Hello,

We inspect the insides of ship's holds, storage tanks and boilers, and today that means scaffolding and people on ropes. We want to build and sell a tethered inspection drone with a cage round its propellers. We expect to sell 150 a year. It is a premium tool: reliability comes before price.

It has to be passed by hand through a 600 mm round manhole and weigh under 3.5 kg without tether or payload. Pilots will touch walls at up to 1 m/s and must be able to fly on. It must start from the floor, or hanging on its tether where there is no floor.

Our ground station gives 400 V DC, 1,500 W steadily and 2,700 W for ten seconds. The tether is 4 mm thick, weighs 20 g/m and carries power, earth and data. Up to 35 m of it will hang from the drone. Metal that people can touch near the 400 V must be earthed.

The payload is our 0.5 kg thickness probe. It has a flat arm 5 mm thick, with two M4 holes 28 mm apart, and an 8-pin M12 plug.

The 4K camera must look from straight up to straight down and hold its horizon through 30° of roll each way. We need 10,000 lumens, a map of walls, floor and roof that also holds position without satellites, and a warning of flammable gas. We do not need approval for explosive atmospheres.

Expect dust, dripping water and air up to 40 °C; the electronics should meet IP54. Crews must be able to change propellers and lamps on site without cutting a cable.

We can call on machine shops, sheet metal and composite firms, moulders, foundries, printing bureaux, circuit board houses and the usual catalogue suppliers.

Regards

# The design

## What hangs on the rotors

I aim for 3.0 kg bare. With 0.5 kg of probe and 35 m × 20 g = 0.7 kg of tether, that makes 4.2 kg, or 41 N. Four rotors then carry 10.3 N each. The probe sits 56 mm left of centre and 50 mm forward, which raises the front left rotor to about 11.3 N. I size the hanger for the same 41 N, though drone and probe alone hang with 34 N.

## Rotor size: between the manhole and the station

| Choice | Option | Result |
|---|---|---|
| Propeller | 5 inch | Needs 1.4 times the shaft power: 4 × (235 × 1.4 + 45) + 220 = 1,716 W. Over the supply |
| | **7 inch** | 4 × (235 + 45) + 220 = 1,340 W |
| | 9 inch | Cage grows to about 574 wide, which leaves 13 mm a side in the manhole. Too tight to pass by hand |
| Cage | Ball round everything | Guards reach 288 mm from the centre, so over 576 mm across, with bars before camera and scanner |
| | Closed ducts | About 41 g each in 1.5 mm nylon |
| | **Open rings on posts** | About 20 g a rotor for posts and lower rail |
| Scanner | Upright | Looks round the horizon; poor view of roof and floor |
| | **Leaning back 45°** | Scan plane rises ahead and falls behind |
| Cooling | Air blown through the hull | Brings dust and water to the boards |
| | **Closed hull, fins outside** | Propeller wash cools the fins |

The motors hang under the deck's arms, with the propellers below them. Each propeller turns between an upper guard and a lower rail 45 mm apart. Five posts stand on a 96.5 mm radius, so a blade tip at 88.9 mm passes them by 5 mm.

## A flat frame that insulates

Deck, guards, rails and hanger are phenolic laminate. Carbon plate would be much stiffer, but it conducts. Laminate does not make the cage live if a lead chafes through.

At 17 N full thrust the 3 mm deck arm sees 17 × 97.7 / (44 × 3² / 6) = 25 MPa at its root, against roughly 100 MPa for the laminate. Stiffness is the price: at 8 GPa and an effective width of 40 mm the tip would rise about 7 mm without the help of the leg rods. The propeller then swings away from the hull, but the effect on flight control must be tested.

Four feet stand on forks under the hull, and eight 3 mm rods brace the rails to them.

## Four axes of thrust, two of camera

| Axis | Needs | Has |
|---|---|---|
| Rotor, steady | 11.3 N, 0.138 N·m | 0.14 N·m rated |
| Rotor, full thrust | 17 N, 0.208 N·m | 0.21 N·m peak |
| Camera roll | 242 g × 1 mm = 2.4 N·mm | 50 N·mm rated |
| Camera pitch | 157 g × 1 mm = 1.5 N·mm | 25 N·mm rated |

The camera figures assume balancing to 1 mm at assembly. All axes are driven directly. Each rotor runs in two 5 × 11 × 5 bearings.

The pitch motor's own bearings set the pitch axis. The 6800 bearing on the far side floats in an O-ring, so two bearing sets do not fight over the line. The gimbal hangs on four silicone dampers. Stops act about 5° beyond the working travel of ±90° pitch and ±30° roll.

## 400 V in, heat out

Two isolated 16:1 converters give a 25 V bus. They press on a finned sink through a window in the hull. Four turned posts stand directly on that sink, so the printed wall's thickness does not enter the 1.0 mm gap, which a 1.5 mm pad fills. If the converters lose 3 %, 40 W / (0.02 m² × 60 W/m²K) = 33 K.

The motor controllers and part of the service board's heat share another sink: 35 W / (0.018 × 60) = 32 K. The computer has a third. The power sink carries its own earth screw. Its anodising would insulate the four screws that hold it, so serrated washers under their heads bite through. Two more screws at the power board, four at the modem and four at the tether socket can also be touched. In steel they would rely on distance alone, so these ten are polyamide.

Each lamp holds three LEDs of 2,000 lm, facing ahead, up and down. Its 21 W of heat leave 0.012 m² at 40 W/m²K with a rise of 44 K.

## Pull on the tether, not on its plug

A grip on the tether is clipped to an eye under the hull, and a short slack tail runs on to the plug. For a hanging start, the tether runs through a snap hook of the ground kit on a C-shaped hanger, which leads it out between the guards and up to an apex over the deck. If the diagonal strut under the apex took everything, its neck, about 10 mm wide, would see 41 × 17 / (4 × 10² / 6) = 10 MPa.

## Making 150 a year

| Pieces | Material | Process and what it asks |
|---|---|---|
| Deck, guards, rails, hanger, horns, gimbal plate | Phenolic laminate, 2 to 4 mm | Routed; flat, with cutter radii inside |
| Leg rods | Phenolic laminate | Sawn, bonded |
| Hull, covers, gimbal housings, feet, forks, sockets | PA12 | Laser-sintered; threads as metal inserts |
| Heat sinks, lamp bodies, camera lid | Aluminium 6061-T6 | Milled, anodised |
| Cage posts, lens ring, trunnion | Aluminium 6061-T6 | Turned |
| Sink posts | Brass C360 | Turned, tinned |
| Tray; service plate | Aluminium 5052-H32; 1050-H14 | Laser-cut; the plate is also bent |
| Lamp covers | Polycarbonate | Milled from clear sheet |
| Gaskets | Foam; silicone | Cut from sheet |
| Own circuit boards | FR4 | Etched, reflowed |

The hull has windows, tunnels and bosses on several slanting walls. A mould for it would need many slides, and 150 a year will not earn that back. Sintering makes it in one piece with 2 mm walls.

Motors, propellers, converters, controllers, computer, scanner, camera, gas sensor, connectors and fasteners are bought.

## Cables past moving parts

Motor looms leave through sealed three-pole plugs, sag below the arms and are tied there. Lamp cables follow the guard spokes. Camera and pitch motor leads lie in open grooves of the yoke and pass the roll motor's 8 mm bore; the camera cable has slack turns in the idler pod.

## Closing it and opening it again

1. Fit the hull's inserts, forks and tether eye.
2. Build each wall board on its sink, posts or standoffs, lower it into the hull and screw it from outside.
3. Add the tray, wall sockets and gimbal.
4. Build up the deck with motors, guards and posts; plug in its trunks, then close the hull with nine M3 screws on a foam gasket squeezed from 2 to 1.4 mm. Three more follow through the payload bay and the scanner's pedestal.
5. Add lamps, rails, legs, hanger, covers and scanner.
6. Fit the propellers from below.

A propeller comes off with one nut and slides out under the rail. A lamp comes off with its screws, plug and cable ties.

## Check against the brief

| Target | Verdict |
|---|---|
| 600 mm manhole | Met nose first: 479 × 262 mm, diagonal 546. Buffers 15 mm thick make the cage 479 + 2 × 15 = 509 wide, which still leaves 45 a side. Level, it needs about 607, so it cannot be lowered flat through the hole |
| Under 3.5 kg | Met as drawn: 3.0 kg. Larger motors, thicker rods, buffers, the controller's box and the gimbal's seals must together add less than 0.5 kg; to be weighed |
| Probe and 35 m of tether | Likely missed: on paper the front left motor has only 1 to 2 % left at its steady rating, and the guards' drag comes off that. Larger motors are needed, chosen by thrust measured in the cage; they add weight |
| Probe arm and plug | Met: 5.2 mm slot, M4 pins 28 mm apart, M12 socket |
| 1,500 W; 2,700 W bursts | Not shown yet: about 1,380 W; 97 A × 25 V = 2,425 W, about 2,500 W with converter loss. That leaves 120 W steadily and 200 W in bursts for the tether's own loss. Its resistance must be asked of the buyer, and the sum redone with the larger motors |
| Camera travel | Met in hover: ±90° and ±30°. Beyond 5° of the drone's own pitch, straight up or straight down is lost. If the buyer needs them in faster flight, the pitch stops must move out |
| 10,000 lm | Open: 12,000 at the emitters, about 10,600 if the clear covers pass 88 %, less what the LEDs lose when hot. In 40 °C air a lamp stays at 40 + 21 / (0.012 × 40) = 84 °C. With 0.01 m² it would reach 92 °C and cut out at 90, and dimming it by a tenth would leave about 9,500. Its light and temperature must be measured in 40 °C air; if it is too hot or too dim, it needs a larger sink, and for more light also more current |
| Map, gas warning | Fitted; holding position to be tested |
| Wall contact at 1 m/s | Likely missed. The thin leg rods are the weak spot: a free length of 130 mm buckles near 19 N if its ends can turn. Head-on, the screw heads on the lamp covers touch first, 9 mm ahead of the guards. Stopping drone and probe within 10 mm of springy rubber peaks at 3.5 × 1² / 0.01 = 350 N, more than all eight rods hold: they must be thicker, with rubber buffers round the guards and, clear of the light, ahead of the lamps, both sized by impact tests |
| IP54 | Hull to be tested. Missed under the vented top cover, where the gimbal controller is only lacquered. It needs a sealed box, in which its heat must be tested and for which the gas sensor close behind must make room. The sensor needs the open air, so it is a type that is itself sealed to IP54. The camera head has no seals: it needs a gasket under its lid and a seal round its cable, and the gimbal motors must be a sealed type |
| 40 °C air | Motors estimated at 117 °C, for magnets good to 150; to be tested. The converters' and controllers' sinks come to 73 and 72 °C; the boards and the air in the closed hull must be measured with everything running |
| Earthing | Met as drawn: the power sink and the four screws on it are earthed, and the other ten screws near the 400 V are polyamide. Test every unit |
| Floor or hanging start | Floor: met, as the feet stand about 5 mm below the hanger. Hanging: the hanger is strong enough, at 10 of about 100 MPa, and the ground kit includes the snap hook; handling is to be tested |
| Changes on site | Met; only cable ties are cut |
| Reliability before price | No life is proven: motor bearings and gimbal leads need endurance runs. Price not costed |

The model that follows does not have the larger motors, the thicker rods, the buffers, the controller's box and the gimbal's seals yet. All of them must be made before its release.

design.py (build123d, millimetres) builds the pieces and their assembly, and ends with product, the parts list, where each made piece names the folder of its shop programs. Its other words: bodies: what moves as one, the first standing still; joins: how the copies of a body hold; joints: a tree, each at 0 in the pose drawn; cables: drawn only; order: each copy with the way it comes from, and how far; show: about six seconds of the product at work; along: threaded on before the wire is fixed; in_place: wound, tied or threaded where it sits; yearly: how many are made in a year; spec: the ratings, loads, sizes and flows of such a product; drives: what moves each axis; tools: tool points with their payload; balances: it walks, flies, swims or balances. Part 1 of 4:

FILE: design.py
"""Tethered inspection quadcopter with guard cage, two-axis camera gimbal and leaning lidar."""

import math
from functools import cache

from build123d import *


# ---------------------------------------------------------------- sizes
# Rotors and guards
FRONT_ROTOR, REAR_ROTOR = (139, -126), (132, 119)
DECK_Z, DECK_T, GUARD_T = 149, 3, 2
DECK_TOP, GUARD_Z = DECK_Z + DECK_T, DECK_Z - GUARD_T
POST_D, POST_L, POST_R, POST_THREAD, POST_DRILLED, POST_CHAMFER = 5, 45, 96.5, 8, 10, 0.2
RAIL_TOP = GUARD_Z - POST_L
RAIL_Z = RAIL_TOP - GUARD_T
RING_OUT, RING_IN, RING_ARC = 100.5, 95, (33, 335)  # the arc is counted from the deck's arm
EYE_R, SPOKE_W, HUB_R, ROUTED_R = 3.8, 4.5, 14, 1.6
FRONT_POSTS, REAR_POSTS, LAMP_ANGLE = (38, 108, 180, 248, 313), (39, 114, 179, 247, 315), 198
FRONT_ARM, REAR_ARM = 150, 225  # from each motor toward the hull
ARM_ROOT, ARM_TIP, TAIL = 22, 13.5, (28, 142)
MOTOR_D, MOTOR_BASE, MOTOR_H, MOTOR_SEAT, MOTOR_SHAFT, MOTOR_STUD = 28, 4, 30, 36, 5, 15
MOTOR_HOLES = [(9.5, 0), (0, 8), (-9.5, 0), (0, -8)]  # 16 x 19 motor cross
MOTOR_CLOCKING = (0, 0, 45, 45)
MOTOR_SEAM = 24  # where the bell's vented cap meets its sleeve
MOTOR_BEARING, MOTOR_TUBE = (5, 11, 5), (13, 25)
LEAD_OUT, LEAD_TROUGH = (11.5, 19.5, 9, 3.2), (7.2, 2.4)  # a tongue of the base carries the leads in a trough, 5.5 past the bell's rim
PROP_R, PROP_PITCH, PROP_HUB = 88.9, 101.6, 7  # 7 x 4 inch: 10.9 N and 0.133 N m at 16,000 rpm, 17 N and 0.208 N m at 20,000
BLADE = [(4, 8, 3.2, 3.5), (14, 15, 2.4, 3), (30, 24, 2, 1.5), (46, 21, 1.6, 2), (65, 15, 1.2, 2), (82, 8.5, 0.9, 2), (PROP_R, 3, 0.6, 2)]  # radius, chord, thickness, height
PROP_ANGLES = (-6, 8, -30, 30)

# Hull
WALL, FLOOR_Z, HULL_R = 2, 35, 8
BOW, BEAM, STERN = (38, -105.5), (104.5, 9.7), (10.2, 104)  # corners of the plan
CUT_OFF = (0, 70, 46)  # a point low on the 45 degree face that carries the tether socket
RIM_W, RIM_H, RIM_BOSS, RIM_BOSS_H = 6.5, 4, 8, 7
GLUE_PLAY = 0.3  # between a sintered face and what is bonded to it
PILOT_H, PILOT_PLAY, LEAD_IN = 1.5, 0.2, 0.5  # spigots, pegs and cups that locate a piece on a sintered one
INSERT_BOSS, STANDOFF_CUP = (7.5, 6.5), (8.6, 6.2)  # diameter and height; outside and inside
GROOVE_W, GASKET_W = 3.4, 2.6
RIM_GROOVE, RIM_EYE, RIM_GASKET_T, RIM_GROOVE_DEEP = 3, 4.8, 2, 1.4  # foam squeezed by 30 %, with an eye round each screw
SINK_GROOVE, SINK_GASKET_T, SINK_GROOVE_DEEP = 2.5, 1.5, 1  # foam squeezed by 33 %
LOOM_Z, LOOM_FRONT, LOOM_REAR, LAMP_LOOM_Z, LAMP_LOOM_AT = 139, 36.5, 61, 137, 73

# Cables, and the sealed sockets at which they cross the hull and the deck
LOOM_D, CUFF_D, CORE_D, LAMP_LOOM_D, LIDAR_CABLE_D, TRUNK_D, THIN_CABLE_D = 5.2, 5.8, 2.2, 3.4, 4.5, 4.5, 2.6
ARM_TIES_AT, ARM_TIE_HOLE, ARM_TIE_PITCH = [(33, 0, 0), (39, 8.5, -18)], 3.4, 6.6  # front and rear: along the arm from the motor, across it, turn
LAMP_TIES_AT, CROSS_TIE = (60, 40, 52), (8.9, 45)  # radii on the first three spokes; width and turn of the tie where the cable crosses the second
CAMERA_CABLE_D, GIMBAL_CABLE_D = 1.5, 1.4  # each gimbal motor has two leads, for its three phases and for its encoder
GROMMET, GROMMET_SKIN = (8, 5, 12, 1.8), 0.8  # hole, bore, flange, its thickness; the skin is pierced a tenth smaller than the cable
LAMP_SOCKET, DECK_SOCKET = (13, 6.5, 18, 9, 2), (22, 9, 28, 15, 2)  # body, then flange and its thickness
SOCKET_R, SOCKET_TAIL, PLUG_NOSE, PLUG_L, PLUG_GRIP = 2, 4, 3.5, 8, 0.03
MR60, MR60_SOCKET_L, MR60_NOSE, MR60_PITCH, MR60_CUP = (20.5, 8.2), 16, 7.5, 6.5, (3.6, 4.5)  # the motors' connector, Amass MR60, and its solder cups
MOTOR_MOUTH, TUNNEL_WALL = 7.5, 1.2  # the socket lies this deep in a tunnel of the hull
HOOD_SLEEVE, HOOD_PLAY, HOOD_T, HOOD_EAR = (22.8, 10.5, 7), 0.4, 3, 7.5
HOOD_SCREWS, HOOD_COLLAR = [(-22.5, 0), (29.5, 0)], (6, 7)  # the leads' three collars stand at the pitch of the plug's contacts
INLET_D, INLET_FLANGE, INLET_SCREWS, INLET_RISE = 18, (35, 40, 3), (28, 34), 9  # the tether's socket

# Heat sinks
FIN_T, FIN_PITCH, FIN_H = 1, 3.5, 9.5
POWER_SINK, POWER_FINS, POWER_HOLES, POWER_NOTCH = (90, 63, 3), 24, (81, 50), (35, 20)
POWER_FIN_L = 59.5  # the propeller's tips pass these fins, and all else, by 5 mm
POWER_WINDOW = [(-32.7, -26.5), (30.5, -26.5), (36.8, -15), (36.8, 15), (30.5, 26.5), (-32.7, 26.5)]  # round the converters and the earth boss
POWER_RIBS, POWER_RIB_H = [((0, 32), (86, 4)), ((-39, 0), (4, 38))], 5  # middle and size; they keep the wall flat on the gasket between the posts
WINDOW_R, FIN_GUARD_T = 1.3, 1
EARTH_X, EARTH_BOSS, EARTH_TAP = 9.5 * FIN_PITCH, (6, 4), (4.6, 5.4)  # a blind M3 inside the gasket, under a fin; the boss's face is bare
RING_TERMINAL, RING_BARREL, LOCK_WASHER, TAG = (6, 0.8, 3.2), (3.2, 5.5, 11), (6, 0.4, 3.2), (2.8, 0.5)
EARTH_WASHER = (5.5, 0.4, 2.7)  # serrated, it earths each of the power sink's four screws through the anodising
COMPUTER_FLANGE = (58, 83, 2.5)
COMPUTER_BLOCK, COMPUTER_FINS, COMPUTER_DROP = (46.5, 44, 4.5), 14, 4.5
SINK_PEGS, SINK_PEG_D = [(-42.7, 0), (42.7, 0)], 2.2
# The motor controllers' sink stands in the rear right propeller's wash: 0.018 m2 of fins at 60 W/m2K shed their 28 W and up to 7 of the service board's at 32 K
CONTROLLER_FLANGE, CONTROLLER_BLOCK, CONTROLLER_DROP, CONTROLLER_HOLES = (76, 85, 3.5), (53.5, 52, 4.5), 10, (69, 56)
CONTROLLER_FINS, CONTROLLER_FIN_H, CONTROLLER_R = 16, 12, 13
# The service board loses 10 W with all lamps on. A gap pad (0.7 K/W) and a bent plate (1.1 K/W) lead it to that sink, and the wall behind the plate
# and the hull's air take a part: the board stands 43 K over the outside air, and 53 K under the drivers
SERVICE_PLATE, SERVICE_LAP, SERVICE_LAP_SCREWS = (-30.5, 85, 2.5), 28, [(-24, -28), (-24, 8)]  # free edge, height, thickness
SERVICE_PAD, SERVICE_PAD_AT, CLINCH = (47, 35, 4.5), (4.5, 12.5), (4.2, 6)  # the standoffs leave the pad 3.5

# Boards
PCB_T, POWER_PCB_T, STANDOFF, POWER_STANDOFF = 1.6, 2.5, 10, 6
TALL_HOLES, SHORT_HOLES = (52, 76), (52, 62)
POWER_BOARD = (-76, -30, 44, 57)  # left, bottom, right, top
POWER_TOP_HOLES = [(40.5, 53.5), (-72.5, 53.5)]
POWER_IN, POWER_LINE, POWER_OUT = (-69, -15), (-65, 36), [(27 - 13 * k, 42) for k in range(5)]  # sockets
POWER_AUTOPILOT = (24, 52)  # socket
SERVICE_BOARD = (-29.5, -41.5, 29.5, 41.5)
SERVICE_IN, SERVICE_LAMPS, SERVICE_DIM = (0, -36), [(-12, 36), (12, 36)], (-25, 14)  # sockets
SERVICE_25V, SERVICE_12V, SERVICE_5V = (-25.5, -3.5), (-25, -22), (25, -12)  # sockets
SERVICE_PAYLOAD, SERVICE_GIMBAL = (-16.5, -36.8), (15.5, -36.8)  # sockets
CONVERTER, CONVERTER_X, CONVERTER_Y = (61, 25, 7.3), -1.5, 13
# Four turned posts pass the hull's wall and stand on the power sink, so the wall is no part of the converters' gap. Post 0.03, soldered height 0.1
# and pad 0.15 leave the pad squeezed by 0.5 +- 0.28. Rubber washers on the posts draw sink and gasket to the wall
CONVERTER_PAD_T, CONVERTER_GAP = 1.5, 1
SINK_POST_D, SINK_POST_L, SINK_POST_NOSE, SINK_POST_CHAMFER = 8, CONVERTER[2] + CONVERTER_GAP, (4.5, 4.5), 0.3
SINK_POST_HOLE, SINK_WASHER_T = 5, 3  # the washer is squeezed to 2.5
PAD_T, PAD_GAP = 1, 0.7  # the computer's soft thermal pad, free and squeezed
STACK = 30.5  # standard flight controller square
TRAY, TRAY_AT, TRAY_HOLES, STACK_Y = (60, 100, 2.5), (0, -20, 44), (52, 88), 25
SWITCH_SIDE, SWITCH_HOLES, SWITCH_Y = 44, 38, -26
SWITCH_PORTS = [(x, y) for y in (17, -17) for x in (-10, 0, 10)]  # five for Ethernet, the last for 12 V
ESC, ESC_GRID, ESC_AT, ESC_HOLES, ESC_TAPS = (20, 36, 3.1), (22, 39), (6, 2), 30, (4.3, 5.5)
FAN, FAN_BORE, FAN_HUB, FAN_HOLES, FAN_TURN = (30, 10), 27.6, 16, 24, 45
GIMBAL_BOARD_AT, GAS_SENSOR_AT, GAS_HOLES = (-4, -72), (21, -40.5), 14
DECK_SOCKETS_AT = [(-14, -40), (0, 55)]

# Top cover, nose block, payload bay
COVER_TOP, FLUTE_FLOOR, FLUTE_D = 182.5, 4, 6.6
COVER_FOOT = [(-28.5, -105), (18.5, -105), (22, -86), (48.5, -69), (48.5, -24), (-48.5, -24), (-48.5, -69), (-30, -85)]
COVER_ROOF = [(-28.5, -105), (18.5, -105), (21, -85), (41, -68), (41, -25), (-41, -25), (-41, -68), (-29.5, -84)]
COVER_SCREWS = [(x, y) for x in (-43, 43) for y in (-66.5, -30)]
COVER_SLOT, COVER_SLOT_AT, COVER_REBATE = (7, 3), (-24, -66), (43.5, 37.5)  # the rebate's inner edge, at its floor and at the roof
NOSE_W, NOSE_FRONT, NOSE_Z, NOSE_SCREWS, NOSE_BOSS, NOSE_GRIP, NOSE_GAP = 47, -126, (98, 167.5), (40, 24), 6.8, 16, 2.5
BAY_X, BAY_Y, BAY_CHEEK, BAY_SLOT, BAY_H, BAY_SCREW_Y = 50.5, (-72, -27), 2.8, 5.2, (22, 13.5), -31.5
BAY_EAR, BAY_PIN_Z, BAY_PIN_D, BAY_BOSS = 17, 9, 4.2, (9, 1.7)  # the tool is pinned by two M4 screws, which lock in the inner ears

# Lidar, pedestal, horns
LIDAR_AT, LIDAR_LEAN = (0, 112, 192), 45
LIDAR_BASE, LIDAR_WINDOW, LIDAR_CAP, LIDAR_HOLES, LIDAR_PLUG_Z = (87, 22), (75, 30), 7, 40, 10
LIDAR_PIN_HOLE, LIDAR_PINS_AT = (2, 2.5), 45  # four round the cap's rim, and four round the base's
SEAT_D, SEAT_T, PEDESTAL_FOOT_T = 79, 4, 6
PEDESTAL_TOP, PEDESTAL_FRONT, PEDESTAL_BACK, PEDESTAL_SIDE = 201, (24, 20), 84, 50
PEDESTAL_SCREWS = [(-19, 133), (19, 133)]
HORN_Y, HORN_T, HORN_HOLES = 160, 3, [(31, 159), (31, 177)]
HORN = [(25, 153.5, 2), (37, 153.5, 2), (37, 205, 8), (46.5, 228, 6), (44.5, 262, 2), (28.5, 262.5, 3), (13, 251, 2), (17, 245.5, 2),
        (29.5, 254.8, 2), (37, 254.8, ROUTED_R), (38.3, 224, 6), (25, 193.5, 6)]
HORN_POST, HORN_POST_X = [(138, DECK_TOP), (HORN_Y, DECK_TOP), (HORN_Y, 182), (152, 182), (138, 160)], (26, 37)

# Hanger: for a launch on the tether, the tether below the grip is laid through a snap hook of the ground kit, which rides on it from the hook under
# the hull to the notch under the apex. The grip stays on the eye, so the tail between plug and grip is always the same, too short to reach a propeller.
TETHER_LUG, TETHER_LUG_AT = (9, 7), 104  # on the deck's edge, it keeps the taut tether beside the hanger
HANGER_Y, HANGER_T = -14, 4
HANGER = [(70, 153.5, 2), (99, 153.5, 4), (118.7, 167, 6), (118.7, 199.3, 7), (2, 230.6, 24), (-138, 174.5, 16), (-158, 144, 12), (-158, 70, 16),
          (-88, 16.5, 30), (12.3, 3, 13), (12.3, 21, 2), (22.5, 21, 2), (22.5, 34.5, 1), (2.5, 34.5, 1), (2.5, 14.5, 3.5), (-4.5, 14.5, 3), (-8.5, 17.5, 3),
          (-84, 27, 24), (-146.5, 75, 8), (-146.5, 141, 8), (-131, 165.3, 10), (0, 219.7, 10), (13, 213, 9), (12.5, 200, 9), (-26, 166, 3),
          (-45.5, 166, 2), (-45.5, 153.5, 2), (-19.5, 153.5, 3), (20, 193.5, 10), (24, 212, 7), (107.5, 190.5, 8), (107.5, 173, 6), (96, 165.8, 4),
          (70, 165.8, 2)]
BLOCK, BLOCK_PITCH, BLOCK_HOLE, BLOCK_X = (20, 14, 13.5), 9.4, 9, (79, -35.5, 12.5)
CARABINER, CARABINER_SLOPE = (46, 20.5, 3.5), 32
EYE_AT, EYE, EYE_GAP, EYE_SCREW_X = (12, 16, 29.5), (22, 7, 12.5), 6, 7  # takes the tether's pull in flight
GRIP_LUG, GRIP_CONE, GRIP_HANGS = (13, 6, 5.5), (3.5, 6, 3.6), (75, 7)  # diameter, thickness, hole; start and radii; angles round the carabiner's end and down
GRIP_IN, GRIP_KNEE, GRIP_OUT, TETHER_D = (5, 0, 7), (12, 0, 0), (20, 0, 0), 4

# Legs
FORK_T, FORK_ARM, FORK_KNEE_Z, FORK_PIN_Z, FORK_TIP_Z = 6, 7, 29.5, 14, 10
FRONT_FORK, REAR_FORK = ((46.5, -63.5), 60, 33), ((58, 40), 135, 23)  # middle, direction, half span
FORK_EAR_Y, FORK_EAR_T = 7.5, 3
FOOT_R, FOOT_H, FOOT_OUT = 9.8, 17.5, 5.5
ROD_D, ROD_START, ROD_GRIP, SOCKET_D, SOCKET_L, SOCKET_DROP = 3, 8, 15, 8.2, 31, 3
END_ROD, SIDE_ROD = (168, 28.5), (160, 30.5)  # length, slope

# Lamps
LAMP_AT = (217.5, -226.5, (GUARD_Z + RAIL_TOP) / 2)
LAMP_W, LAMP_FACE, LAMP_WEB, LAMP_ARM, FACET_L, FACET_SLOPE = 25, 17.7, 8, 4.5, 24.2, 18
EAR_X, EAR_Y, EAR_T, EAR_CHAMFER = (-18, -8), (9, 33), 5.5, 4.8
EAR_TAB, EAR_TAB_W, EAR_TAB_L = (-15.6, 19), 5.6, 4.8  # a second screw in line with the first keeps the lamp from turning
LAMP_POCKET, LAMP_POCKET_Z = (16, 3.2, 2.5), 14.9
LAMP_COVER, LAMP_COVER_ROOM, LAMP_COVER_HOLES = (25, 24, 6.4), 5.2, (20.6, 19.6)
EMITTER, EMITTER_DOME_R = (7, 0.8, 4.3), 3.3  # XHP70: side, base, height
LAMP_GASKET_T, LAMP_GASKET_GAP = 1, 0.8  # clear silicone, free and squeezed
LED_BOARD, LED_CORNER, LED_HOLES, LED_X, LED_WIRE = (21, 20.4, 0.8), 4.2, [(4.6, 7.4), (-4.6, -7.4)], -3.2, (8.8, 0)
LEAD_HOLE = 3  # the leads' crimped contacts pass it before they are pushed into the lamp's plug
LAMP_SINK, LAMP_SINK_X, THERMISTOR_AT, THERMISTOR_STUD = (19, 26, 20), -2.9, (9.6, 6), 3  # with the body 0.012 m2: at 40 W/m2K, 21 W leave at 44 K
LAMP_THREAD, LAMP_DRILLED = 4.5, 5.5

# Gimbal, about the middle of the pitch axis
GIMBAL_AT, ROLL_X, HEAD_DIP = (0, -177, 123), -5, 3
HEAD_X, HEAD_L, HEAD_H, LID_T = (-21, 21.5), 58, 46, 3.5
LID, LID_OPENING, LID_SCREWS, LID_SEAT = (55, 38), (52.6, 34), (47, 31), 1.4
CAMERA, CAMERA_Y, CAMERA_SCREWS, LENS_D = (32, 36, 30), -1.5, (27, 22), 22
# The camera is bedded on the aluminium lid, and a finned plate behind the head is screwed to the lid's edge: 0.22 W/K in all, 14 K at 3 W
LID_BED, LID_WELL, LID_CORNER, LID_BACK = (33, 28), 18, 11, HEAD_L / 2 + 0.3
HEAD_SINK, HEAD_FINS, HEAD_SINK_PITCH, HEAD_SINK_TAP = (43.5, LID[1], 1.5), (11, 29, 5), 20, (4.1, 4.8)  # the fins' count, length and height
PITCH_MOTOR, ROLL_MOTOR = (25, 16, 4, 2, 8, 6.5), (35, 18, 8, 2.5, 9.5, 9.5)  # diameter, length, bore, thread, screw radii
MOTOR_POD_D, MOTOR_POD_X, IDLER_POD_D, IDLER_POD_X, CAP_T, CAP_SCREW_R = 30, (-43.5, -25.3), 28, (23.3, 37.5), 2.5, 11.2
YOKE_H, CUP_D, CUP_Y, CUP_FLOOR, LAP_X, LAP_Y, LAP_SCREWS = 22, 55, (38, 48), 4.5, (-37, -32), 30.2, (34, 6.8)
# The idler bearing, a 6800 bonded on the trunnion, floats in an O-ring, so that the pitch motor's own bearings alone set the axis
BEARING, BEARING_FLOAT, IDLER_RING, IDLER_GROOVE = (10, 19, 5), 0.4, (19, 1.5), (21.4, 2)
TRUNNION_D, TRUNNION_BORE, TRUNNION_FLANGE, TRUNNION_L, TRUNNION_CHAMFER = 9.97, 7.5, (14, 1.5), 9.5, 0.4
TRUNNION_LINER = (8, 6)
CAMERA_WAY, CAMERA_WAY_H = [(31.5, 0), (40, 0), (40, 33), (27, 42.5), (20, 42.5), (20, 36), (31.5, 25)], 6  # passes the camera's plug
LEAD_WAY, LEAD_LIPS, LAP_PEG, CAP_TAIL = 3.2, (1.6, 1), (3, 3.3), (34, 9)  # open grooves into which the leads are laid
ROLL_LUG, ROLL_LUG_R, ROLL_RIBS = (8, 3.6, 6.5), 22.1, 49.2  # the stops meet at 35 degrees
PITCH_LUG, PITCH_LUG_R, PITCH_GROOVE = (3.6, 2.8, 5), 11.7, (2.4, 4, 109)  # the groove's depth, width and half angle stop it at 95 degrees
LENS_RING, LENS_STEPS = (23.5, 0.8, 21.9, 2.8), [(20, 1.2), (18, 2.6), (15, 3.6)]
# The gimbal's 145 N mm tilt it 0.35 degrees on its dampers, 0.8 at full thrust: 0.4 of the 3 between cup and nose
DAMPER, DAMPER_GRID, GIMBAL_PLATE, PLATE_LOBE = (8, 8, 6), (24, 34), (36, 3), 7.2

CLEAR = {1.6: 1.8, 2: 2.4, 2.5: 2.9, 3: 3.4}  # clearance holes
PITCH = {1.6: 0.35, 2: 0.4, 2.5: 0.45, 3: 0.5}
CAP_HEAD = {1.6: 3, 2: 3.8, 2.5: 4.5, 3: 5.5}
UP, DOWN = (Align.CENTER, Align.CENTER, Align.MIN), (Align.CENTER, Align.CENTER, Align.MAX)
FLIP = Rot(180, 0, 0)


# ---------------------------------------------------------------- helpers
def polar(r, angle):
    return Vector(r * math.cos(math.radians(angle)), r * math.sin(math.radians(angle)))


def grid(w, h):
    return [(x * w / 2, y * h / 2) for x in (-1, 1) for y in (-1, 1)]


def cross(r, start=0):
    return [tuple(polar(r, start + 90 * k))[:2] for k in range(4)]


def seat(at, out=(0, 0, 1), x=None):
    """A place on a face, with z pointing out of it."""
    return Location(Plane(at, x_dir=x, z_dir=out))


def seats(frame, points, z=0, flip=False):
    return [frame * Pos(x, y, z) * (FLIP if flip else Pos()) for x, y in points]


def sunk(places, by, flip=False):
    return [p * Pos(0, 0, -by) * (FLIP if flip else Pos()) for p in places]


def within(frames, places):
    return [f * p for f in frames for p in places]


def bore(places, d, deep):
    with Locations(*places):
        Cylinder(d / 2, deep, align=DOWN, mode=Mode.SUBTRACT)


def boss(places, d, deep):
    with Locations(*places):
        Cylinder(d / 2, deep, align=DOWN)


def insert_holes(places, m, length=4):
    bore(places, m + 1, length + 1.2)


def lead_in(places, d):
    with Locations(*places):
        Cone(d / 2, d / 2 + LEAD_IN, LEAD_IN, align=DOWN, mode=Mode.SUBTRACT)


def pegs(places, d, high):
    with Locations(*places):
        Cylinder(d / 2, high - LEAD_IN, align=UP)
    with Locations(*sunk(places, LEAD_IN - high)):
        Cone(d / 2, d / 2 - LEAD_IN, LEAD_IN, align=UP)


def windows(places, size, r, deep):
    with BuildSketch(mode=Mode.PRIVATE) as window:
        RectangleRounded(*size, r)
    for place in places:
        extrude(place * window.sketch, deep, Plane(place).z_dir, mode=Mode.SUBTRACT)


def counterbores(places, m, under, over):
    bore(places, CLEAR[m], under)
    bore(sunk(places, -over), CAP_HEAD[m] + 0.4, over)


def tapped_holes(places, m, thread, drilled):
    bore(places, m, thread)
    bore(places, m - PITCH[m], drilled)
    with Locations(*sunk(places, drilled, True)):
        Cone((m - PITCH[m]) / 2, 0, 0.3 * (m - PITCH[m]), align=UP, mode=Mode.SUBTRACT)


def outline(corners, plane=Plane.XY):
    """A closed sketch through corners (x, y, radius)."""
    with BuildSketch(plane) as sketch:
        with BuildLine():
            FilletPolyline(*[c[:2] for c in corners], radius=[c[2] for c in corners], close=True)
        make_face()
    return sketch.sketch


def symmetric(half):
    """Corners (x, y, radius) of one half, and those of its mirror image."""
    return half + [(-x, y, r) for x, y, r in half[::-1] if x]


def inset(points, by):
    """The corners of a counter-clockwise polygon, moved inward."""
    out, ring = [], [Vector(p) for p in points]
    for a, b, c in zip(ring[-1:] + ring, ring, ring[1:] + ring[:1]):
        m, n = ((q - p).normalized().rotate(Axis.Z, 90) for p, q in ((a, b), (b, c)))
        out.append(tuple(b + (m + n) * (by / (1 + m.dot(n))))[:2])
    return out


def duct(points, d, radius):
    with BuildPart() as way:
        with BuildLine() as path:
            FilletPolyline(*points, radius=radius)
        with BuildSketch(Plane(points[0], z_dir=Vector(points[1]) - Vector(points[0]))):
            Circle(d / 2)
        sweep(path=path.line)
    return way.part


def opening(size, play=GLUE_PLAY):
    return size[0] + play, size[1] + play


def rectangle(w, h):
    return [(-w / 2, -h / 2), (w / 2, -h / 2), (w / 2, h / 2), (-w / 2, h / 2)]


def keyed(w, h):
    """The outline of a plug that goes in one way round."""
    return outline(symmetric([(w / 2 - 1.2, -h / 2, 1), (w / 2, h / 2, 1)]))


def mirrored(part):
    with BuildPart() as other:
        add(mirror(part, Plane.YZ, mode=Mode.PRIVATE))
    return other.part


# ---------------------------------------------------------------- places
def flank(a, b, along, z, side=1):
    """A place on the outside of a hull wall, with z pointing inward and y up."""
    way = (Vector(b) - Vector(a)).normalized()
    at, inward = Vector(a) + way * along, Vector(-way.Y * side, way.X)
    return seat((side * at.X, at.Y, DECK_Z), inward, Vector(0, 0, 1).cross(inward)) * Pos(0, z - DECK_Z, 0)


def guard_place(at, arm, side, sense):
    """Guard angles run from the arm round the outside; the plate is turned over for the other hand."""
    turn = Rot(0, 0, arm if side > 0 else 180 - arm)
    return Pos(side * at[0], at[1], GUARD_Z) * turn * (Pos() if side * sense > 0 else Pos(0, 0, GUARD_T) * FLIP)


def plan_of(place, z):
    return Pos(place.position.X, place.position.Y, z)


def level(place, z, up=1):
    """A place at another height, facing up or down, with its x kept."""
    return seat(plan_of(place, z).position, (0, 0, up), Plane(place).x_dir)


HULL_PLAN = [BOW, BEAM, STERN, *[(-x, y) for x, y in (STERN, BEAM, BOW)]]
SIDES = (1, -1)
GUARDS = [guard_place(FRONT_ROTOR, FRONT_ARM, s, -1) for s in SIDES] + [guard_place(REAR_ROTOR, REAR_ARM, s, 1) for s in SIDES]
RAILS = [Pos(0, 0, RAIL_Z - GUARD_Z) * g for g in GUARDS]
MOTORS = [plan_of(g, GUARD_Z) * Rot(0, 0, (arm if s > 0 else 180 - arm) + s * turn) * FLIP
          for g, arm, s, turn in zip(GUARDS, [FRONT_ARM] * 2 + [REAR_ARM] * 2, SIDES * 2, MOTOR_CLOCKING)]
PROPS = [plan_of(m, GUARD_Z - MOTOR_SEAT - PROP_HUB) * Rot(0, 0, a) for m, a in zip(MOTORS, PROP_ANGLES)]
POSTS = [plan_of(g * Pos(polar(POST_R, a)), RAIL_TOP) for g, angles in zip(GUARDS, [FRONT_POSTS] * 2 + [REAR_POSTS] * 2) for a in angles]
LAMP_EAR = GUARDS[0] * Pos(polar(POST_R, LAMP_ANGLE))
SPOKE_TIES = [[level(g * Rot(0, 0, a) * Pos(r, 0), DECK_Z) for g in GUARDS[:2]] for a, r in zip(FRONT_POSTS, LAMP_TIES_AT)]
TIES, CROSS_TIES = SPOKE_TIES[2] + SPOKE_TIES[0], [tie * Rot(0, 0, s * CROSS_TIE[1]) for tie, s in zip(SPOKE_TIES[1], SIDES)]
ARM_TIES = [level(g * Pos(x, y) * Rot(0, 0, turn), DECK_Z - LOOM_D, -1) for k, (x, y, turn) in enumerate(ARM_TIES_AT) for g in GUARDS[2 * k:2 * k + 2]]

POWER_WALL, COMPUTER_WALL, SERVICE_WALL = flank(BOW, BEAM, 48, 74.5), flank(BOW, BEAM, 34, 87.5, -1), flank(BOW, BEAM, 94, 89.5, -1)
MODEM_WALL, CONTROLLER_WALL = flank(BEAM, STERN, 64, 96), flank(BEAM, STERN, 46, 87.5, -1)
LOOM_HOLES = [flank(a, b, along, LOOM_Z, s) for a, b, along in ((BOW, BEAM, LOOM_FRONT), (BEAM, STERN, LOOM_REAR)) for s in SIDES]
HOODS = [hole * Rot(0, 0, turn) * FLIP for hole, turn in zip(LOOM_HOLES, (0, 180, 180, 0))]  # z points out, and x away from the hull's beam
HOOD_SEATS, MOTOR_PORTS = within(HOODS, seats(Pos(), HOOD_SCREWS)), sunk(HOODS, MOTOR_MOUTH)
HOOD_WINDOW, MOTOR_POLES = opening(HOOD_SLEEVE, HOOD_PLAY), [(k * MR60_PITCH, 0) for k in (-1, 0, 1)]
LAMP_LOOM_HOLES = [flank(BOW, BEAM, LAMP_LOOM_AT, LAMP_LOOM_Z, s) for s in SIDES]
SINK_POSTS, COMPUTER_POSTS = seats(POWER_WALL, grid(*POWER_HOLES)), seats(COMPUTER_WALL, grid(*TALL_HOLES))
POWER_TOP_POSTS = seats(POWER_WALL, POWER_TOP_HOLES)
LAMP_PORTS = sunk(LAMP_LOOM_HOLES, -WALL, True)  # on the wall's inside, with z pointing out
SERVICE_POSTS, MODEM_POSTS = seats(SERVICE_WALL, grid(*TALL_HOLES)), seats(MODEM_WALL, grid(*SHORT_HOLES))
CONTROLLER_MIDDLES = [(0, CONTROLLER_HOLES[1] / 2), *[(s * CONTROLLER_HOLES[0] / 2, 0) for s in SIDES]]  # they hold the wall to the gasket between the corners
CONTROLLER_SCREWS = grid(*CONTROLLER_HOLES) + CONTROLLER_MIDDLES
CONTROLLER_POSTS = seats(CONTROLLER_WALL, CONTROLLER_SCREWS)
SERVICE_BACK, SERVICE, MODEM = SERVICE_WALL * Pos(0, 0, WALL), SERVICE_WALL * Pos(0, 0, WALL + CLINCH[1]), MODEM_WALL * Pos(0, 0, WALL + STANDOFF)
POWER, COMPUTER = POWER_WALL * Pos(0, 0, SINK_POST_L), COMPUTER_WALL * Pos(0, 0, WALL + COMPUTER_FLANGE[2] + STANDOFF)
SHORT_STANDOFFS = sunk(POWER_TOP_POSTS, POWER_STANDOFF - SINK_POST_L)
CONVERTERS = seats(POWER, [(CONVERTER_X, s * CONVERTER_Y) for s in SIDES], flip=True)
TETHER_PORT, INLET_HOLES = seat(CUT_OFF, (0, 1, -1), (1, 0, 0)), [(x, y - INLET_RISE) for x, y in grid(*INLET_SCREWS)]

RIM_OPEN = [plan_of(flank(a, b, along, DECK_Z, s) * Pos(0, 0, RIM_BOSS), DECK_Z)
            for a, b, along, sides in ((BOW, BEAM, 19, SIDES), (BOW, BEAM, 67.5, [-1]), (BOW, BEAM, 124, SIDES), (BEAM, STERN, 44, SIDES)) for s in sides]
RIM_OPEN += [Pos(0, BOW[1] + RIM_BOSS, DECK_Z), Pos(0, STERN[1] - RIM_BOSS, DECK_Z)]
RIM_BAY = plan_of(flank(BOW, BEAM, 67.5, DECK_Z) * Pos(0, 0, RIM_BOSS), DECK_Z)
RIM_PEDESTAL = [plan_of(flank(BEAM, STERN, 80, DECK_Z, s) * Pos(0, 0, RIM_BOSS), DECK_Z) for s in SIDES]
RIM = RIM_OPEN + [RIM_BAY] + RIM_PEDESTAL
ON_DECK = Pos(0, 0, DECK_TOP)
BAY_NUT = Pos(RIM_BAY.position.X, BAY_SCREW_Y, DECK_TOP)
PRESS_NUTS = seats(ON_DECK, COVER_SCREWS) + [BAY_NUT]
GIMBAL_BOARD, GAS_SENSOR = ON_DECK * Pos(*GIMBAL_BOARD_AT), ON_DECK * Pos(*GAS_SENSOR_AT)
DECK_PORTS = seats(ON_DECK, DECK_SOCKETS_AT, -DECK_T)
BAY_PINS = [seat((BAY_X - BAY_BOSS[1], y, DECK_TOP + BAY_PIN_Z), (-1, 0, 0)) for y in (BAY_Y[0] + BAY_EAR / 2, BAY_Y[1] - BAY_EAR / 2)]
GAS_SCREWS = [(-GAS_HOLES / 2, 0), (GAS_HOLES / 2, 0)]
UNDER_DECK = seats(GIMBAL_BOARD, grid(STACK, STACK), -DECK_T, True) + seats(GAS_SENSOR, GAS_SCREWS, -DECK_T, True)
EARTH_STUD, EARTH_TAG = POWER_WALL * Pos(EARTH_X, 0, EARTH_BOSS[1]) * Rot(0, 0, -90), UNDER_DECK[-1] * Rot(0, 0, -90)  # on the power sink, and under the deck

CONTROLLERS = CONTROLLER_WALL * Pos(0, 0, WALL + CONTROLLER_FLANGE[2])
ESC_SPOTS = [(x + ESC_AT[0], y + ESC_AT[1]) for x, y in grid(*ESC_GRID)]
ESCS, ESC_SCREWS = seats(CONTROLLERS, ESC_SPOTS), [(0, -ESC_HOLES / 2), (0, ESC_HOLES / 2)]
LAP = SERVICE_BACK.inverse() * CONTROLLERS  # the controller sink's back, seen from the service plate
SERVICE_BEND = Plane(LAP).x_dir.get_angle(Vector(1, 0, 0))
SERVICE_CORNER = LAP.position.X - LAP.position.Z / math.tan(math.radians(SERVICE_BEND))

TRAY_PLACE = Pos(*TRAY_AT)
STACK_PLACE, SWITCH_PLACE = (TRAY_PLACE * Pos(0, y, TRAY[2]) for y in (STACK_Y, SWITCH_Y))
STACK_POSTS, SWITCH_POSTS = seats(STACK_PLACE, grid(STACK, STACK)), seats(SWITCH_PLACE, grid(SWITCH_HOLES, SWITCH_HOLES))
FAN_PLACE = STACK_PLACE * Rot(0, 0, FAN_TURN)
FAN_SCREWS = cross(FAN_HOLES / math.sqrt(2))[1::2]
AUTOPILOT, SWITCH = STACK_PLACE * Pos(0, 0, POST_L + DAMPER[1]), SWITCH_PLACE * Pos(0, 0, STANDOFF)

BLOCKS = [Pos(x, HANGER_Y, DECK_TOP) for x in BLOCK_X[:2]] + [Pos(BLOCK_X[2], HANGER_Y, FLOOR_Z) * Rot(0, 180, 0)]
BLOCK_FRONT = [seat((s * BLOCK_PITCH / 2, 0, BLOCK_HOLE), (0, -1, 0)) for s in SIDES]
BLOCK_BASE = [seat((s * BLOCK_PITCH / 2, BLOCK[1] - 4.5, 0), (0, 0, -1)) for s in SIDES]
UPRIGHT = Rot(90, 0, 0)  # a plate drawn in x and y stands in x and z, and is thick toward the front
CLIP = Pos(*EYE_AT) * Rot(0, -CARABINER_SLOPE, 0) * Pos(-(CARABINER[0] - CARABINER[2]) / 2, 0, 0)
GRIP = (CLIP * Pos((CARABINER[1] - CARABINER[0]) / 2, 0, 0) * Rot(0, 0, 180 + GRIP_HANGS[0]) * Pos((CARABINER[1] - CARABINER[2]) / 2, 0, 0)
        * Rot(0, GRIP_HANGS[1], 0))
EYE_PLACE = Pos(*EYE_AT[:2], FLOOR_Z)
EYE_SCREWS = [(-EYE_SCREW_X, 0), (EYE_SCREW_X, 0)]

LIDAR = Pos(*LIDAR_AT) * Rot(-LIDAR_LEAN, 0, 0)
LIDAR_PORT = seat((-LIDAR_BASE[0] / 2, 0, LIDAR_PLUG_Z), (-1, 0, 0), (0, 0, -1))
HORNS = [Pos(0, HORN_Y + HORN_T, 0) * UPRIGHT, Pos(0, HORN_Y, 0) * Rot(0, 0, 180) * UPRIGHT]
HORN_SEATS = [seat((s * x, HORN_Y, z), (0, 1, 0)) for s in SIDES for x, z in HORN_HOLES]
PEDESTAL_FACES = [Plane((0, PEDESTAL_FRONT[1], DECK_TOP), (1, 0, 0), (0, -2, 1)),
                  *[Plane((s * PEDESTAL_FRONT[0], PEDESTAL_FRONT[1], DECK_TOP), (25, s * 32, 0), (s * 32, -25, 11)) for s in SIDES],
                  *[Plane((s * PEDESTAL_SIDE, 0, DECK_TOP), (0, s, 0), (s * 4, 0, 1)) for s in SIDES]]
PEDESTAL_ROOF = Plane((0, PEDESTAL_BACK, PEDESTAL_TOP - 0.5), (1, 0, 0), (0, -0.44, 1))
SIGNAL_PORTS = seats(Location(PEDESTAL_FACES[0]), [(-10, 18), (10, 18)])
PAYLOAD_PORT = Location(PEDESTAL_FACES[1]) * Pos(21, 15.5)
LIDAR_GROMMET = Location(PEDESTAL_FACES[4]) * Pos(-74, 11.5)

LAMPS = [Pos(*LAMP_AT), Pos(-LAMP_AT[0], *LAMP_AT[1:]) * Rot(0, 180, 0)]
FACET_WAY = polar(1, FACET_SLOPE)
FACETS = [seat((0, 0, 0), (0, -1, 0), (1, 0, 0))] + [
    seat((0, FACET_WAY.X * FACET_L / 2, s * (LAMP_FACE + FACET_WAY.Y * FACET_L / 2)), (0, -FACET_WAY.Y, s * FACET_WAY.X), (1, 0, 0)) for s in SIDES]
EAR_HOLES = [tuple(LAMP_EAR.position - Vector(LAMP_AT))[:2], EAR_TAB]
EAR_SEATS = [seat((x, y, s * POST_L / 2), (0, 0, s)) for x, y in EAR_HOLES for s in SIDES]
LAMP_BACK = seat((0, LAMP_WEB, 0), (0, 1, 0), (1, 0, 0))
PANELS = within(LAMPS, FACETS)

GIMBAL = Pos(*GIMBAL_AT)
HEAD = GIMBAL * Rot(HEAD_DIP, 0, 0)
LID_FACE = seat((HEAD_X[0], 0, 0), (-1, 0, 0), (0, 1, 0))
POD_END = seat((MOTOR_POD_X[0], 0, 0), (-1, 0, 0), (0, 1, 0))
POD_FLOOR = HEAD_X[0] - LID_T - PITCH_MOTOR[1] - MOTOR_POD_X[0]
CAP_FACE = seat((IDLER_POD_X[1], 0, 0), (1, 0, 0), (0, 1, 0))
CAP_SCREWS = [(0, -CAP_SCREW_R), (0, CAP_SCREW_R)]
BEARING_SEAT = seat((IDLER_POD_X[0], 0, 0), (1, 0, 0))
LAP_SEATS = [seat((LAP_X[1], LAP_SCREWS[0], s * LAP_SCREWS[1]), (-1, 0, 0)) for s in SIDES]
LAP_PIN = seat((LAP_X[1], LAP_SCREWS[0], 0), (-1, 0, 0))
CUP_FACE = seat((ROLL_X, CUP_Y[0], 0), (0, -1, 0), (1, 0, 0))
LENS, HEAD_BACK = seat((0, -HEAD_L / 2, 0), (0, -1, 0)), seat((0, LID_BACK, 0), (0, 1, 0), (1, 0, 0))
HEAD_SINK_HOLES = [(HEAD_X[0] - LID_T / 2, s * HEAD_SINK_PITCH / 2) for s in SIDES]
BOW_FACE = seat((ROLL_X, BOW[1], GIMBAL_AT[2]), (0, -1, 0), (1, 0, 0))
PLATE_PLACE = BOW_FACE * Pos(0, 0, DAMPER[1])
ROLL_PLACE = PLATE_PLACE * Pos(0, 0, GIMBAL_PLATE[1])
DAMPER_HOLES = grid(*DAMPER_GRID)


def leg(fork, posts, side):
    """The fork's place (x along it, -y outward), the foot's, and each rod's line: z runs down the rod from its post."""
    (x, y), angle, _ = fork
    place = Pos(side * x, y, 0) * Rot(0, 0, side * angle)
    foot = place * Pos(0, -FOOT_OUT, 0)
    lines = []
    for post, (_, slope) in zip(posts, (END_ROD, SIDE_ROD)):
        way = foot.position - post.position
        top = plan_of(post, RAIL_Z) * Rot(0, 0, math.degrees(math.atan2(way.Y, way.X)))
        lines.append((top, top * rod_line(slope)))
    return place, foot, lines


def rod_line(slope):
    return Pos(0, 0, -SOCKET_DROP) * Rot(0, 90 + slope, 0)


ROD_POSTS = [(5 * k + 3, 5 * k + 1) for k in range(4)]
LEGS = [leg(f, [POSTS[i] for i in pair], s) for f, pair, s in zip([FRONT_FORK] * 2 + [REAR_FORK] * 2, ROD_POSTS, SIDES * 2)]
FOOT_PIN = seat((0, -FORK_T / 2, FORK_PIN_Z), (0, -1, 0))


def fork_tops(span):
    return seats(Pos(), [(s * (span - FORK_ARM / 2), FORK_EAR_Y) for s in SIDES], FLOOR_Z)


FORK_TOPS = [place * top for (place, _, _), f in zip(LEGS, [FRONT_FORK] * 2 + [REAR_FORK] * 2) for top in fork_tops(f[2])]


# ---------------------------------------------------------------- carbon plates
def make_deck():
    def arm(rotor, angle, a, b):
        reach = abs((Vector(rotor) - Vector(a)).cross((Vector(b) - Vector(a)).normalized()).Z)
        corners = [(reach, ARM_ROOT, 6), (-HUB_R, ARM_TIP, 13), (-HUB_R, -ARM_TIP, 13), (reach, -ARM_ROOT, 6)]
        return [(*tuple(Vector(rotor) + Vector(u, v).rotate(Axis.Z, angle))[:2], r) for u, v, r in corners]

    half = [(*BOW, HULL_R), *arm(FRONT_ROTOR, FRONT_ARM, BOW, BEAM), (*BEAM, HULL_R), *arm(REAR_ROTOR, REAR_ARM, BEAM, STERN),
            (TAIL[0], sum(BEAM) - TAIL[0], 8), (*TAIL, 6)]
    (wide, out), edge = TETHER_LUG, flank(BOW, BEAM, TETHER_LUG_AT, DECK_Z, -1)
    lug = [(*tuple((edge * Pos(x, 0, -z)).position)[:2], r) for x, z, r in ((0, 0, 2.5), (0, out, 3), (-wide, out, 3), (-wide, 0, 2.5))]
    corners = symmetric(half)
    beam = corners.index((-BEAM[0], BEAM[1], HULL_R)) + 1
    small = seats(GIMBAL_BOARD, grid(STACK, STACK)) + seats(GAS_SENSOR, GAS_SCREWS)
    ties = within(ARM_TIES, [Pos(0, s * ARM_TIE_PITCH / 2) for s in SIDES])
    large = RIM + within(MOTORS, seats(Pos(), MOTOR_HOLES)) + within(BLOCKS[:2], BLOCK_BASE) + seats(ON_DECK, PEDESTAL_SCREWS)
    with BuildPart() as deck:
        extrude(outline(corners[:beam] + lug + corners[beam:]), DECK_T, (0, 0, 1))
        for places, d in ((small, CLEAR[2.5]), (large, CLEAR[3]), (ties, ARM_TIE_HOLE), (PRESS_NUTS, 4.2), (MOTORS, 7)):
            bore([plan_of(p, DECK_T) for p in places], d, DECK_T)
        windows([plan_of(p, 0) for p in DECK_PORTS], opening(DECK_SOCKET), SOCKET_R, DECK_T)
    return deck.part


def guard_plate(holes, spokes=(), clocking=0, lamp=False):
    """An open ring with an eye for each screw; the upper guard also has spokes and a hub that the motor's screws clamp."""
    middle, width = (RING_OUT + RING_IN) / 2, RING_OUT - RING_IN
    tab = plan_of(GUARDS[0].inverse() * LAMPS[0] * Pos(*EAR_TAB), 0).position
    with BuildPart() as plate:
        with BuildSketch() as sketch:
            with BuildLine(mode=Mode.PRIVATE) as arc:
                CenterArc((0, 0), middle, RING_ARC[0], RING_ARC[1] - RING_ARC[0])
            SlotArc(arc.edge(), width)
            with Locations(*[polar(POST_R, a) for a in holes]):
                Circle(EYE_R)
            if lamp:
                with Locations(tab - tab.normalized() * EAR_TAB_L / 2):
                    SlotCenterToCenter(EAR_TAB_L, EAR_TAB_W, rotation=math.degrees(math.atan2(tab.Y, tab.X)))
            for a in spokes:
                Rectangle(POST_R, SPOKE_W, rotation=a, align=(Align.MIN, Align.CENTER))
            if spokes:
                Circle(HUB_R)
            fillet([v for v in sketch.vertices() if HUB_R - 1 < Vector(v).length < RING_OUT + 0.01
                    and all((Vector(v) - polar(middle, end)).length > width / 2 + 0.1 for end in RING_ARC)], ROUTED_R)
        extrude(amount=GUARD_T)
        bore([Pos(polar(POST_R, a)) * Pos(0, 0, GUARD_T) for a in holes], CLEAR[2.5], GUARD_T)
        if lamp:
            bore([Pos(tab.X, tab.Y, GUARD_T)], CLEAR[2.5], GUARD_T)
        if spokes:
            bore(seats(Rot(0, 0, clocking), MOTOR_HOLES, GUARD_T), CLEAR[3], GUARD_T)
            bore([Pos(0, 0, GUARD_T)], 7, GUARD_T)
    return plate.part


def make_front_guard():
    return guard_plate((*FRONT_POSTS, LAMP_ANGLE), FRONT_POSTS, MOTOR_CLOCKING[0], lamp=True)


def make_rear_guard():
    return guard_plate(REAR_POSTS, REAR_POSTS, MOTOR_CLOCKING[2])


def make_front_rail():
    return guard_plate((*FRONT_POSTS, LAMP_ANGLE), lamp=True)


def make_rear_rail():
    return guard_plate(REAR_POSTS)


def make_hanger():
    with BuildPart() as hanger:
        extrude(outline(HANGER), HANGER_T, (0, 0, 1))
        bore([Pos(p.position.X, p.position.Z, HANGER_T) for p in within(BLOCKS, BLOCK_FRONT)], CLEAR[3], HANGER_T)
    return hanger.part


def make_lidar_horn():
    with BuildPart() as horn:
        extrude(outline(HORN), HORN_T, (0, 0, 1))
        bore(seats(Pos(), HORN_HOLES, HORN_T), CLEAR[3], HORN_T)
    return horn.part

def make_gimbal_plate():
    d, t = GIMBAL_PLATE
    with BuildPart() as plate:
        with BuildSketch() as sketch:
            Circle(d / 2)
            for hole in DAMPER_HOLES:
                SlotCenterPoint(Vector(hole) * 0.75, hole, PLATE_LOBE)
            fillet([v for v in sketch.vertices() if abs(Vector(v).length - d / 2) < 0.01 and abs(v.Y) > 1], ROUTED_R)
        extrude(amount=t)
        bore([Pos(0, 0, t)], ROLL_MOTOR[2], t)
        bore(seats(Pos(), cross(ROLL_MOTOR[4]) + DAMPER_HOLES, t), CLEAR[2.5], t)
    return plate.part


def rod(length):
    with BuildPart() as stick:
        Cylinder(ROD_D / 2, length, align=UP)
    return stick.part


def make_end_rod():
    return rod(END_ROD[0])


def make_side_rod():
    return rod(SIDE_ROD[0])


def make_post():
    with BuildPart() as post:
        Cylinder(POST_D / 2, POST_L, align=UP)
        chamfer(post.edges().filter_by(GeomType.CIRCLE), POST_CHAMFER)
        tapped_holes([Pos(0, 0, POST_L), FLIP], 2.5, POST_THREAD, POST_DRILLED)
    return post.part


# ---------------------------------------------------------------- hull and covers
def hull_plan(by):
    return outline([(*p, HULL_R - by) for p in inset(HULL_PLAN, by)])


def rim_band(width):
    with BuildSketch() as band:
        add(hull_plan(RIM_GROOVE - width / 2))
        add(hull_plan(RIM_GROOVE + width / 2), mode=Mode.SUBTRACT)
        with Locations(*[plan_of(screw, 0) for screw in RIM]):
            Circle(RIM_EYE + width / 2)
            Circle(RIM_EYE - width / 2, mode=Mode.SUBTRACT)
    return band.sketch


def window_band(window, width):
    with BuildSketch() as band:
        for by, mode in ((SINK_GROOVE + width / 2, Mode.ADD), (SINK_GROOVE - width / 2, Mode.SUBTRACT)):
            add(outline([(*p, by) for p in inset(window, -by)]), mode=mode)
    return band.sketch


def hull_body(by):
    with BuildPart() as body:
        with BuildSketch(Plane.XY.offset(FLOOR_Z + by)):
            Polygon(*inset(HULL_PLAN, by), align=None)
        extrude(amount=DECK_Z - FLOOR_Z - by)
        split(bisect_by=Plane(TETHER_PORT * FLIP).offset(by))
        fillet(body.edges().filter_by(lambda e: e.center().Z < DECK_Z - 1), HULL_R - by)
    return body.part


COMPUTER_WINDOW, CONTROLLER_WINDOW = (rectangle(*opening(block, 0.8)) for block in (COMPUTER_BLOCK, CONTROLLER_BLOCK))
COMPUTER_OPENING, CONTROLLER_OPENING = COMPUTER_WALL * Pos(0, -COMPUTER_DROP), CONTROLLER_WALL * Pos(0, -CONTROLLER_DROP)


def make_hull():
    top, (boss_d, boss_h) = Pos(0, 0, DECK_Z), INSERT_BOSS
    with BuildPart() as hull:
        add(hull_body(0))
        add(hull_body(WALL), mode=Mode.SUBTRACT)

        # Rim, with the deck's inserts and gasket
        with BuildSketch(Plane(top)):
            add(hull_plan(WALL / 2) - hull_plan(RIM_W))
            with Locations(*[plan_of(screw, 0) for screw in RIM]):
                Circle(RIM_EYE + GROOVE_W / 2 + 1.2)
        extrude(amount=-RIM_H)
        boss(RIM, 8, RIM_BOSS_H)
        insert_holes(RIM, 3, 5)
        extrude(top * rim_band(GROOVE_W), RIM_GROOVE_DEEP, (0, 0, -1), mode=Mode.SUBTRACT)

        # Floor: bosses for tray and forks, and the pad over the tether's hook and eye
        tray_bosses = seats(TRAY_PLACE, grid(*TRAY_HOLES))
        boss(tray_bosses, boss_d, TRAY_AT[2] - FLOOR_Z - 1)
        boss(sunk(FORK_TOPS, -boss_h), boss_d, boss_h - 1)
        with BuildSketch(Plane.XY.offset(FLOOR_Z + WALL)):
            with Locations((BLOCK_X[2], 0)):
                RectangleRounded(44, 52, 5)
        extrude(amount=DECK_T - WALL, taper=45)
        insert_holes(tray_bosses + sunk(FORK_TOPS, 0, True), 2.5)
        bore(sunk(within(BLOCKS[2:], BLOCK_BASE) + seats(EYE_PLACE, EYE_SCREWS), -DECK_T), CLEAR[3], DECK_T)

        # Bow: blind inserts for the gimbal's dampers and the nose block, two pads that locate it
        for points, deep in ((DAMPER_HOLES, DAMPER[2]), (grid(*NOSE_SCREWS), 4)):
            boss(seats(BOW_FACE, points, -1), boss_d, deep + 1.5)
            insert_holes(seats(BOW_FACE, points), 2.5, deep)
        with Locations(*seats(BOW_FACE, [(s * (NOSE_W / 2 - WALL - PILOT_PLAY / 2 - 1.5), 0) for s in SIDES])):
            Box(3, NOSE_SCREWS[1] - NOSE_BOSS - PILOT_PLAY, PILOT_H, align=UP)

        # A tunnel for each motor's socket, which is bonded against its shoulder, and blind inserts for the hood
        floor = MOTOR_MOUTH + MR60_SOCKET_L
        for size, deep in ((HOOD_WINDOW, MOTOR_MOUTH), (opening(MR60), floor)):
            with BuildSketch(*[Plane(hole).offset(TUNNEL_WALL) for hole in LOOM_HOLES]):
                RectangleRounded(*opening(size, 2 * TUNNEL_WALL), SOCKET_R)
            extrude(amount=deep)
        windows(LOOM_HOLES, HOOD_WINDOW, SOCKET_R, MOTOR_MOUTH)
        for hood in HOODS:
            for play, deep in ((GLUE_PLAY, floor), (-2, floor + TUNNEL_WALL)):
                extrude(hood * keyed(*opening(MR60, play)), deep, -Plane(hood).z_dir, mode=Mode.SUBTRACT)
        boss(sunk(HOOD_SEATS, 1), boss_d, boss_h)
        insert_holes(HOOD_SEATS, 2.5, 5)

        # Flanks: windows for the sinks and lamp sockets, a cup for each standoff, ribs, pegs and the posts' holes for the power sink
        cups = sunk(SHORT_STANDOFFS + sunk(MODEM_POSTS, -WALL), -PILOT_H)
        boss(cups, STANDOFF_CUP[0], PILOT_H + 1)
        bore(cups, STANDOFF_CUP[1], PILOT_H)
        lead_in(cups, STANDOFF_CUP[1])
        for middle, size in POWER_RIBS:
            with Locations(POWER_WALL * Pos(*middle, WALL + POWER_RIB_H)):
                Box(*size, POWER_RIB_H + WALL / 2, align=DOWN)
        for place, window in ((POWER_WALL, POWER_WINDOW), (COMPUTER_OPENING, COMPUTER_WINDOW), (CONTROLLER_OPENING, CONTROLLER_WINDOW)):
            extrude(place * outline([(*p, WINDOW_R) for p in window]), WALL, Plane(place).z_dir, mode=Mode.SUBTRACT)
        windows(LAMP_LOOM_HOLES, opening(LAMP_SOCKET), SOCKET_R, WALL)
        extrude(POWER_WALL * window_band(POWER_WINDOW, GROOVE_W), SINK_GROOVE_DEEP, Plane(POWER_WALL).z_dir, mode=Mode.SUBTRACT)
        pegs(seats(POWER_WALL, SINK_PEGS, flip=True), SINK_PEG_D, POWER_SINK[2] - 0.5)
        bore(sunk(SINK_POSTS, 0, True), SINK_POST_HOLE, WALL)
        bore(sunk(POWER_TOP_POSTS + SERVICE_POSTS + MODEM_POSTS + COMPUTER_POSTS + CONTROLLER_POSTS, 0, True) + seats(TETHER_PORT, INLET_HOLES),
             CLEAR[2.5], WALL + PILOT_H)
        bore([TETHER_PORT], INLET_D + GLUE_PLAY, WALL)
    return hull.part


def make_motor_hood():
    """Potted round a motor's plug and screwed to the hull, it locks the plug in its socket and seals both; z points out of the hull."""
    (near, _), (far, _), ear = *HOOD_SCREWS, HOOD_EAR / 2
    w, h = opening(HOOD_WINDOW, 2 * GASKET_W + 0.6)
    edge = [(near - ear, ear - 0.5, 3), (-w / 2, h / 2, 6), (w / 2, h / 2, 6), (far + ear, ear - 0.5, 3)]
    with BuildPart() as hood:
        extrude(outline(edge + [(x, -y, r) for x, y, r in edge[::-1]]), HOOD_T, (0, 0, 1))
        chamfer(hood.edges().group_by(Axis.Z)[-1], 0.6)
        Box(w, 2 * h, SINK_GROOVE_DEEP, align=UP, mode=Mode.SUBTRACT)  # the ears bear on the wall and leave the gasket this room
        with BuildSketch(Plane.XY.offset(SINK_GROOVE_DEEP)):
            RectangleRounded(*HOOD_SLEEVE[:2], SOCKET_R)
        extrude(amount=-HOOD_SLEEVE[2] - SINK_GROOVE_DEEP)
        chamfer(hood.edges().group_by(Axis.Z)[0], 0.3)
        extrude(Pos(0, 0, PLUG_L - MOTOR_MOUTH) * keyed(*opening(MR60)), PLUG_L, (0, 0, -1), mode=Mode.SUBTRACT)
        collars = seats(Pos(), MOTOR_POLES, HOOD_COLLAR[1])
        boss(collars, HOOD_COLLAR[0], HOOD_COLLAR[1] - HOOD_T)
        bore(collars, MR60_CUP[0] + GLUE_PLAY, HOOD_COLLAR[1])
        bore(seats(Pos(), HOOD_SCREWS, HOOD_T), CLEAR[2.5], HOOD_T)
    return hood.part


def make_hood_gasket():
    with BuildPart() as gasket:
        with BuildSketch():
            RectangleRounded(*opening(HOOD_SLEEVE, 2 * GASKET_W), SOCKET_R + GASKET_W)
            RectangleRounded(*HOOD_SLEEVE[:2], SOCKET_R, mode=Mode.SUBTRACT)
        extrude(amount=SINK_GASKET_T)
    return gasket.part


def make_fin_guard():
    """Ribs on each side of the computer's fins, on a frame that the heat sink's screws hold; z points out of the hull."""
    tip, (w, h, _), window = FIN_H + COMPUTER_BLOCK[2] - WALL, COMPUTER_FLANGE, opening(COMPUTER_BLOCK, 0.8)
    ribs = [(s, [(-33, 0), (-14, tip), (9.5, tip), (22, 0)]) for s in SIDES] + [(1, [(21, 0), (19, 6.5), (36, 0)])]
    with BuildPart() as guard:
        with BuildSketch():
            RectangleRounded(w, h, 3)
        extrude(amount=FIN_GUARD_T)
        for s, corners in ribs:
            with BuildSketch(Plane.YZ.offset(s * (window[0] / 2 + 0.8))):
                Polygon(*corners, align=None)
            extrude(amount=0.8, both=True)
        with Locations((0, -COMPUTER_DROP)):
            Box(*window, FIN_GUARD_T, align=UP, mode=Mode.SUBTRACT)
        bore(seats(Pos(), grid(*TALL_HOLES), FIN_GUARD_T), CLEAR[2.5], FIN_GUARD_T)
    return guard.part


def make_deck_gasket():
    with BuildPart() as gasket:
        extrude(rim_band(GASKET_W), RIM_GASKET_T, (0, 0, 1))
    return gasket.part


def sink_gasket(window):
    with BuildPart() as gasket:
        extrude(window_band(window, GASKET_W), SINK_GASKET_T, (0, 0, 1))
    return gasket.part


def make_power_gasket():
    return sink_gasket(POWER_WINDOW)


def make_computer_gasket():
    return sink_gasket(COMPUTER_WINDOW)


def make_controller_gasket():
    return sink_gasket(CONTROLLER_WINDOW)


def flutes(places, skin, height):
    """Screw wells that run out through a sloping wall."""
    with BuildPart(mode=Mode.PRIVATE) as wells:
        boss(sunk(places, -height), FLUTE_D + 3, height)
        add(skin, mode=Mode.INTERSECT)
    add(wells.part)
    bore(sunk(places, -height), FLUTE_D, height - FLUTE_FLOOR)
    bore(sunk(places, -FLUTE_FLOOR), CLEAR[3], FLUTE_FLOOR)


def cover_body(by):
    with BuildPart() as body:
        loft([outline([(*p, r) for p, r in zip(inset(plan, by), (3.5 - by, 3.5 - by, 14 + by, 6 - by, 5 - by, 5 - by, 6 - by, 14 + by))], Plane.XY.offset(z))
              for plan, z in ((COVER_FOOT, DECK_TOP), (COVER_ROOF, COVER_TOP - by))], ruled=True)
        if not by:
            fillet(body.edges().group_by(Axis.Z)[-1], 1.2)
    return body.part
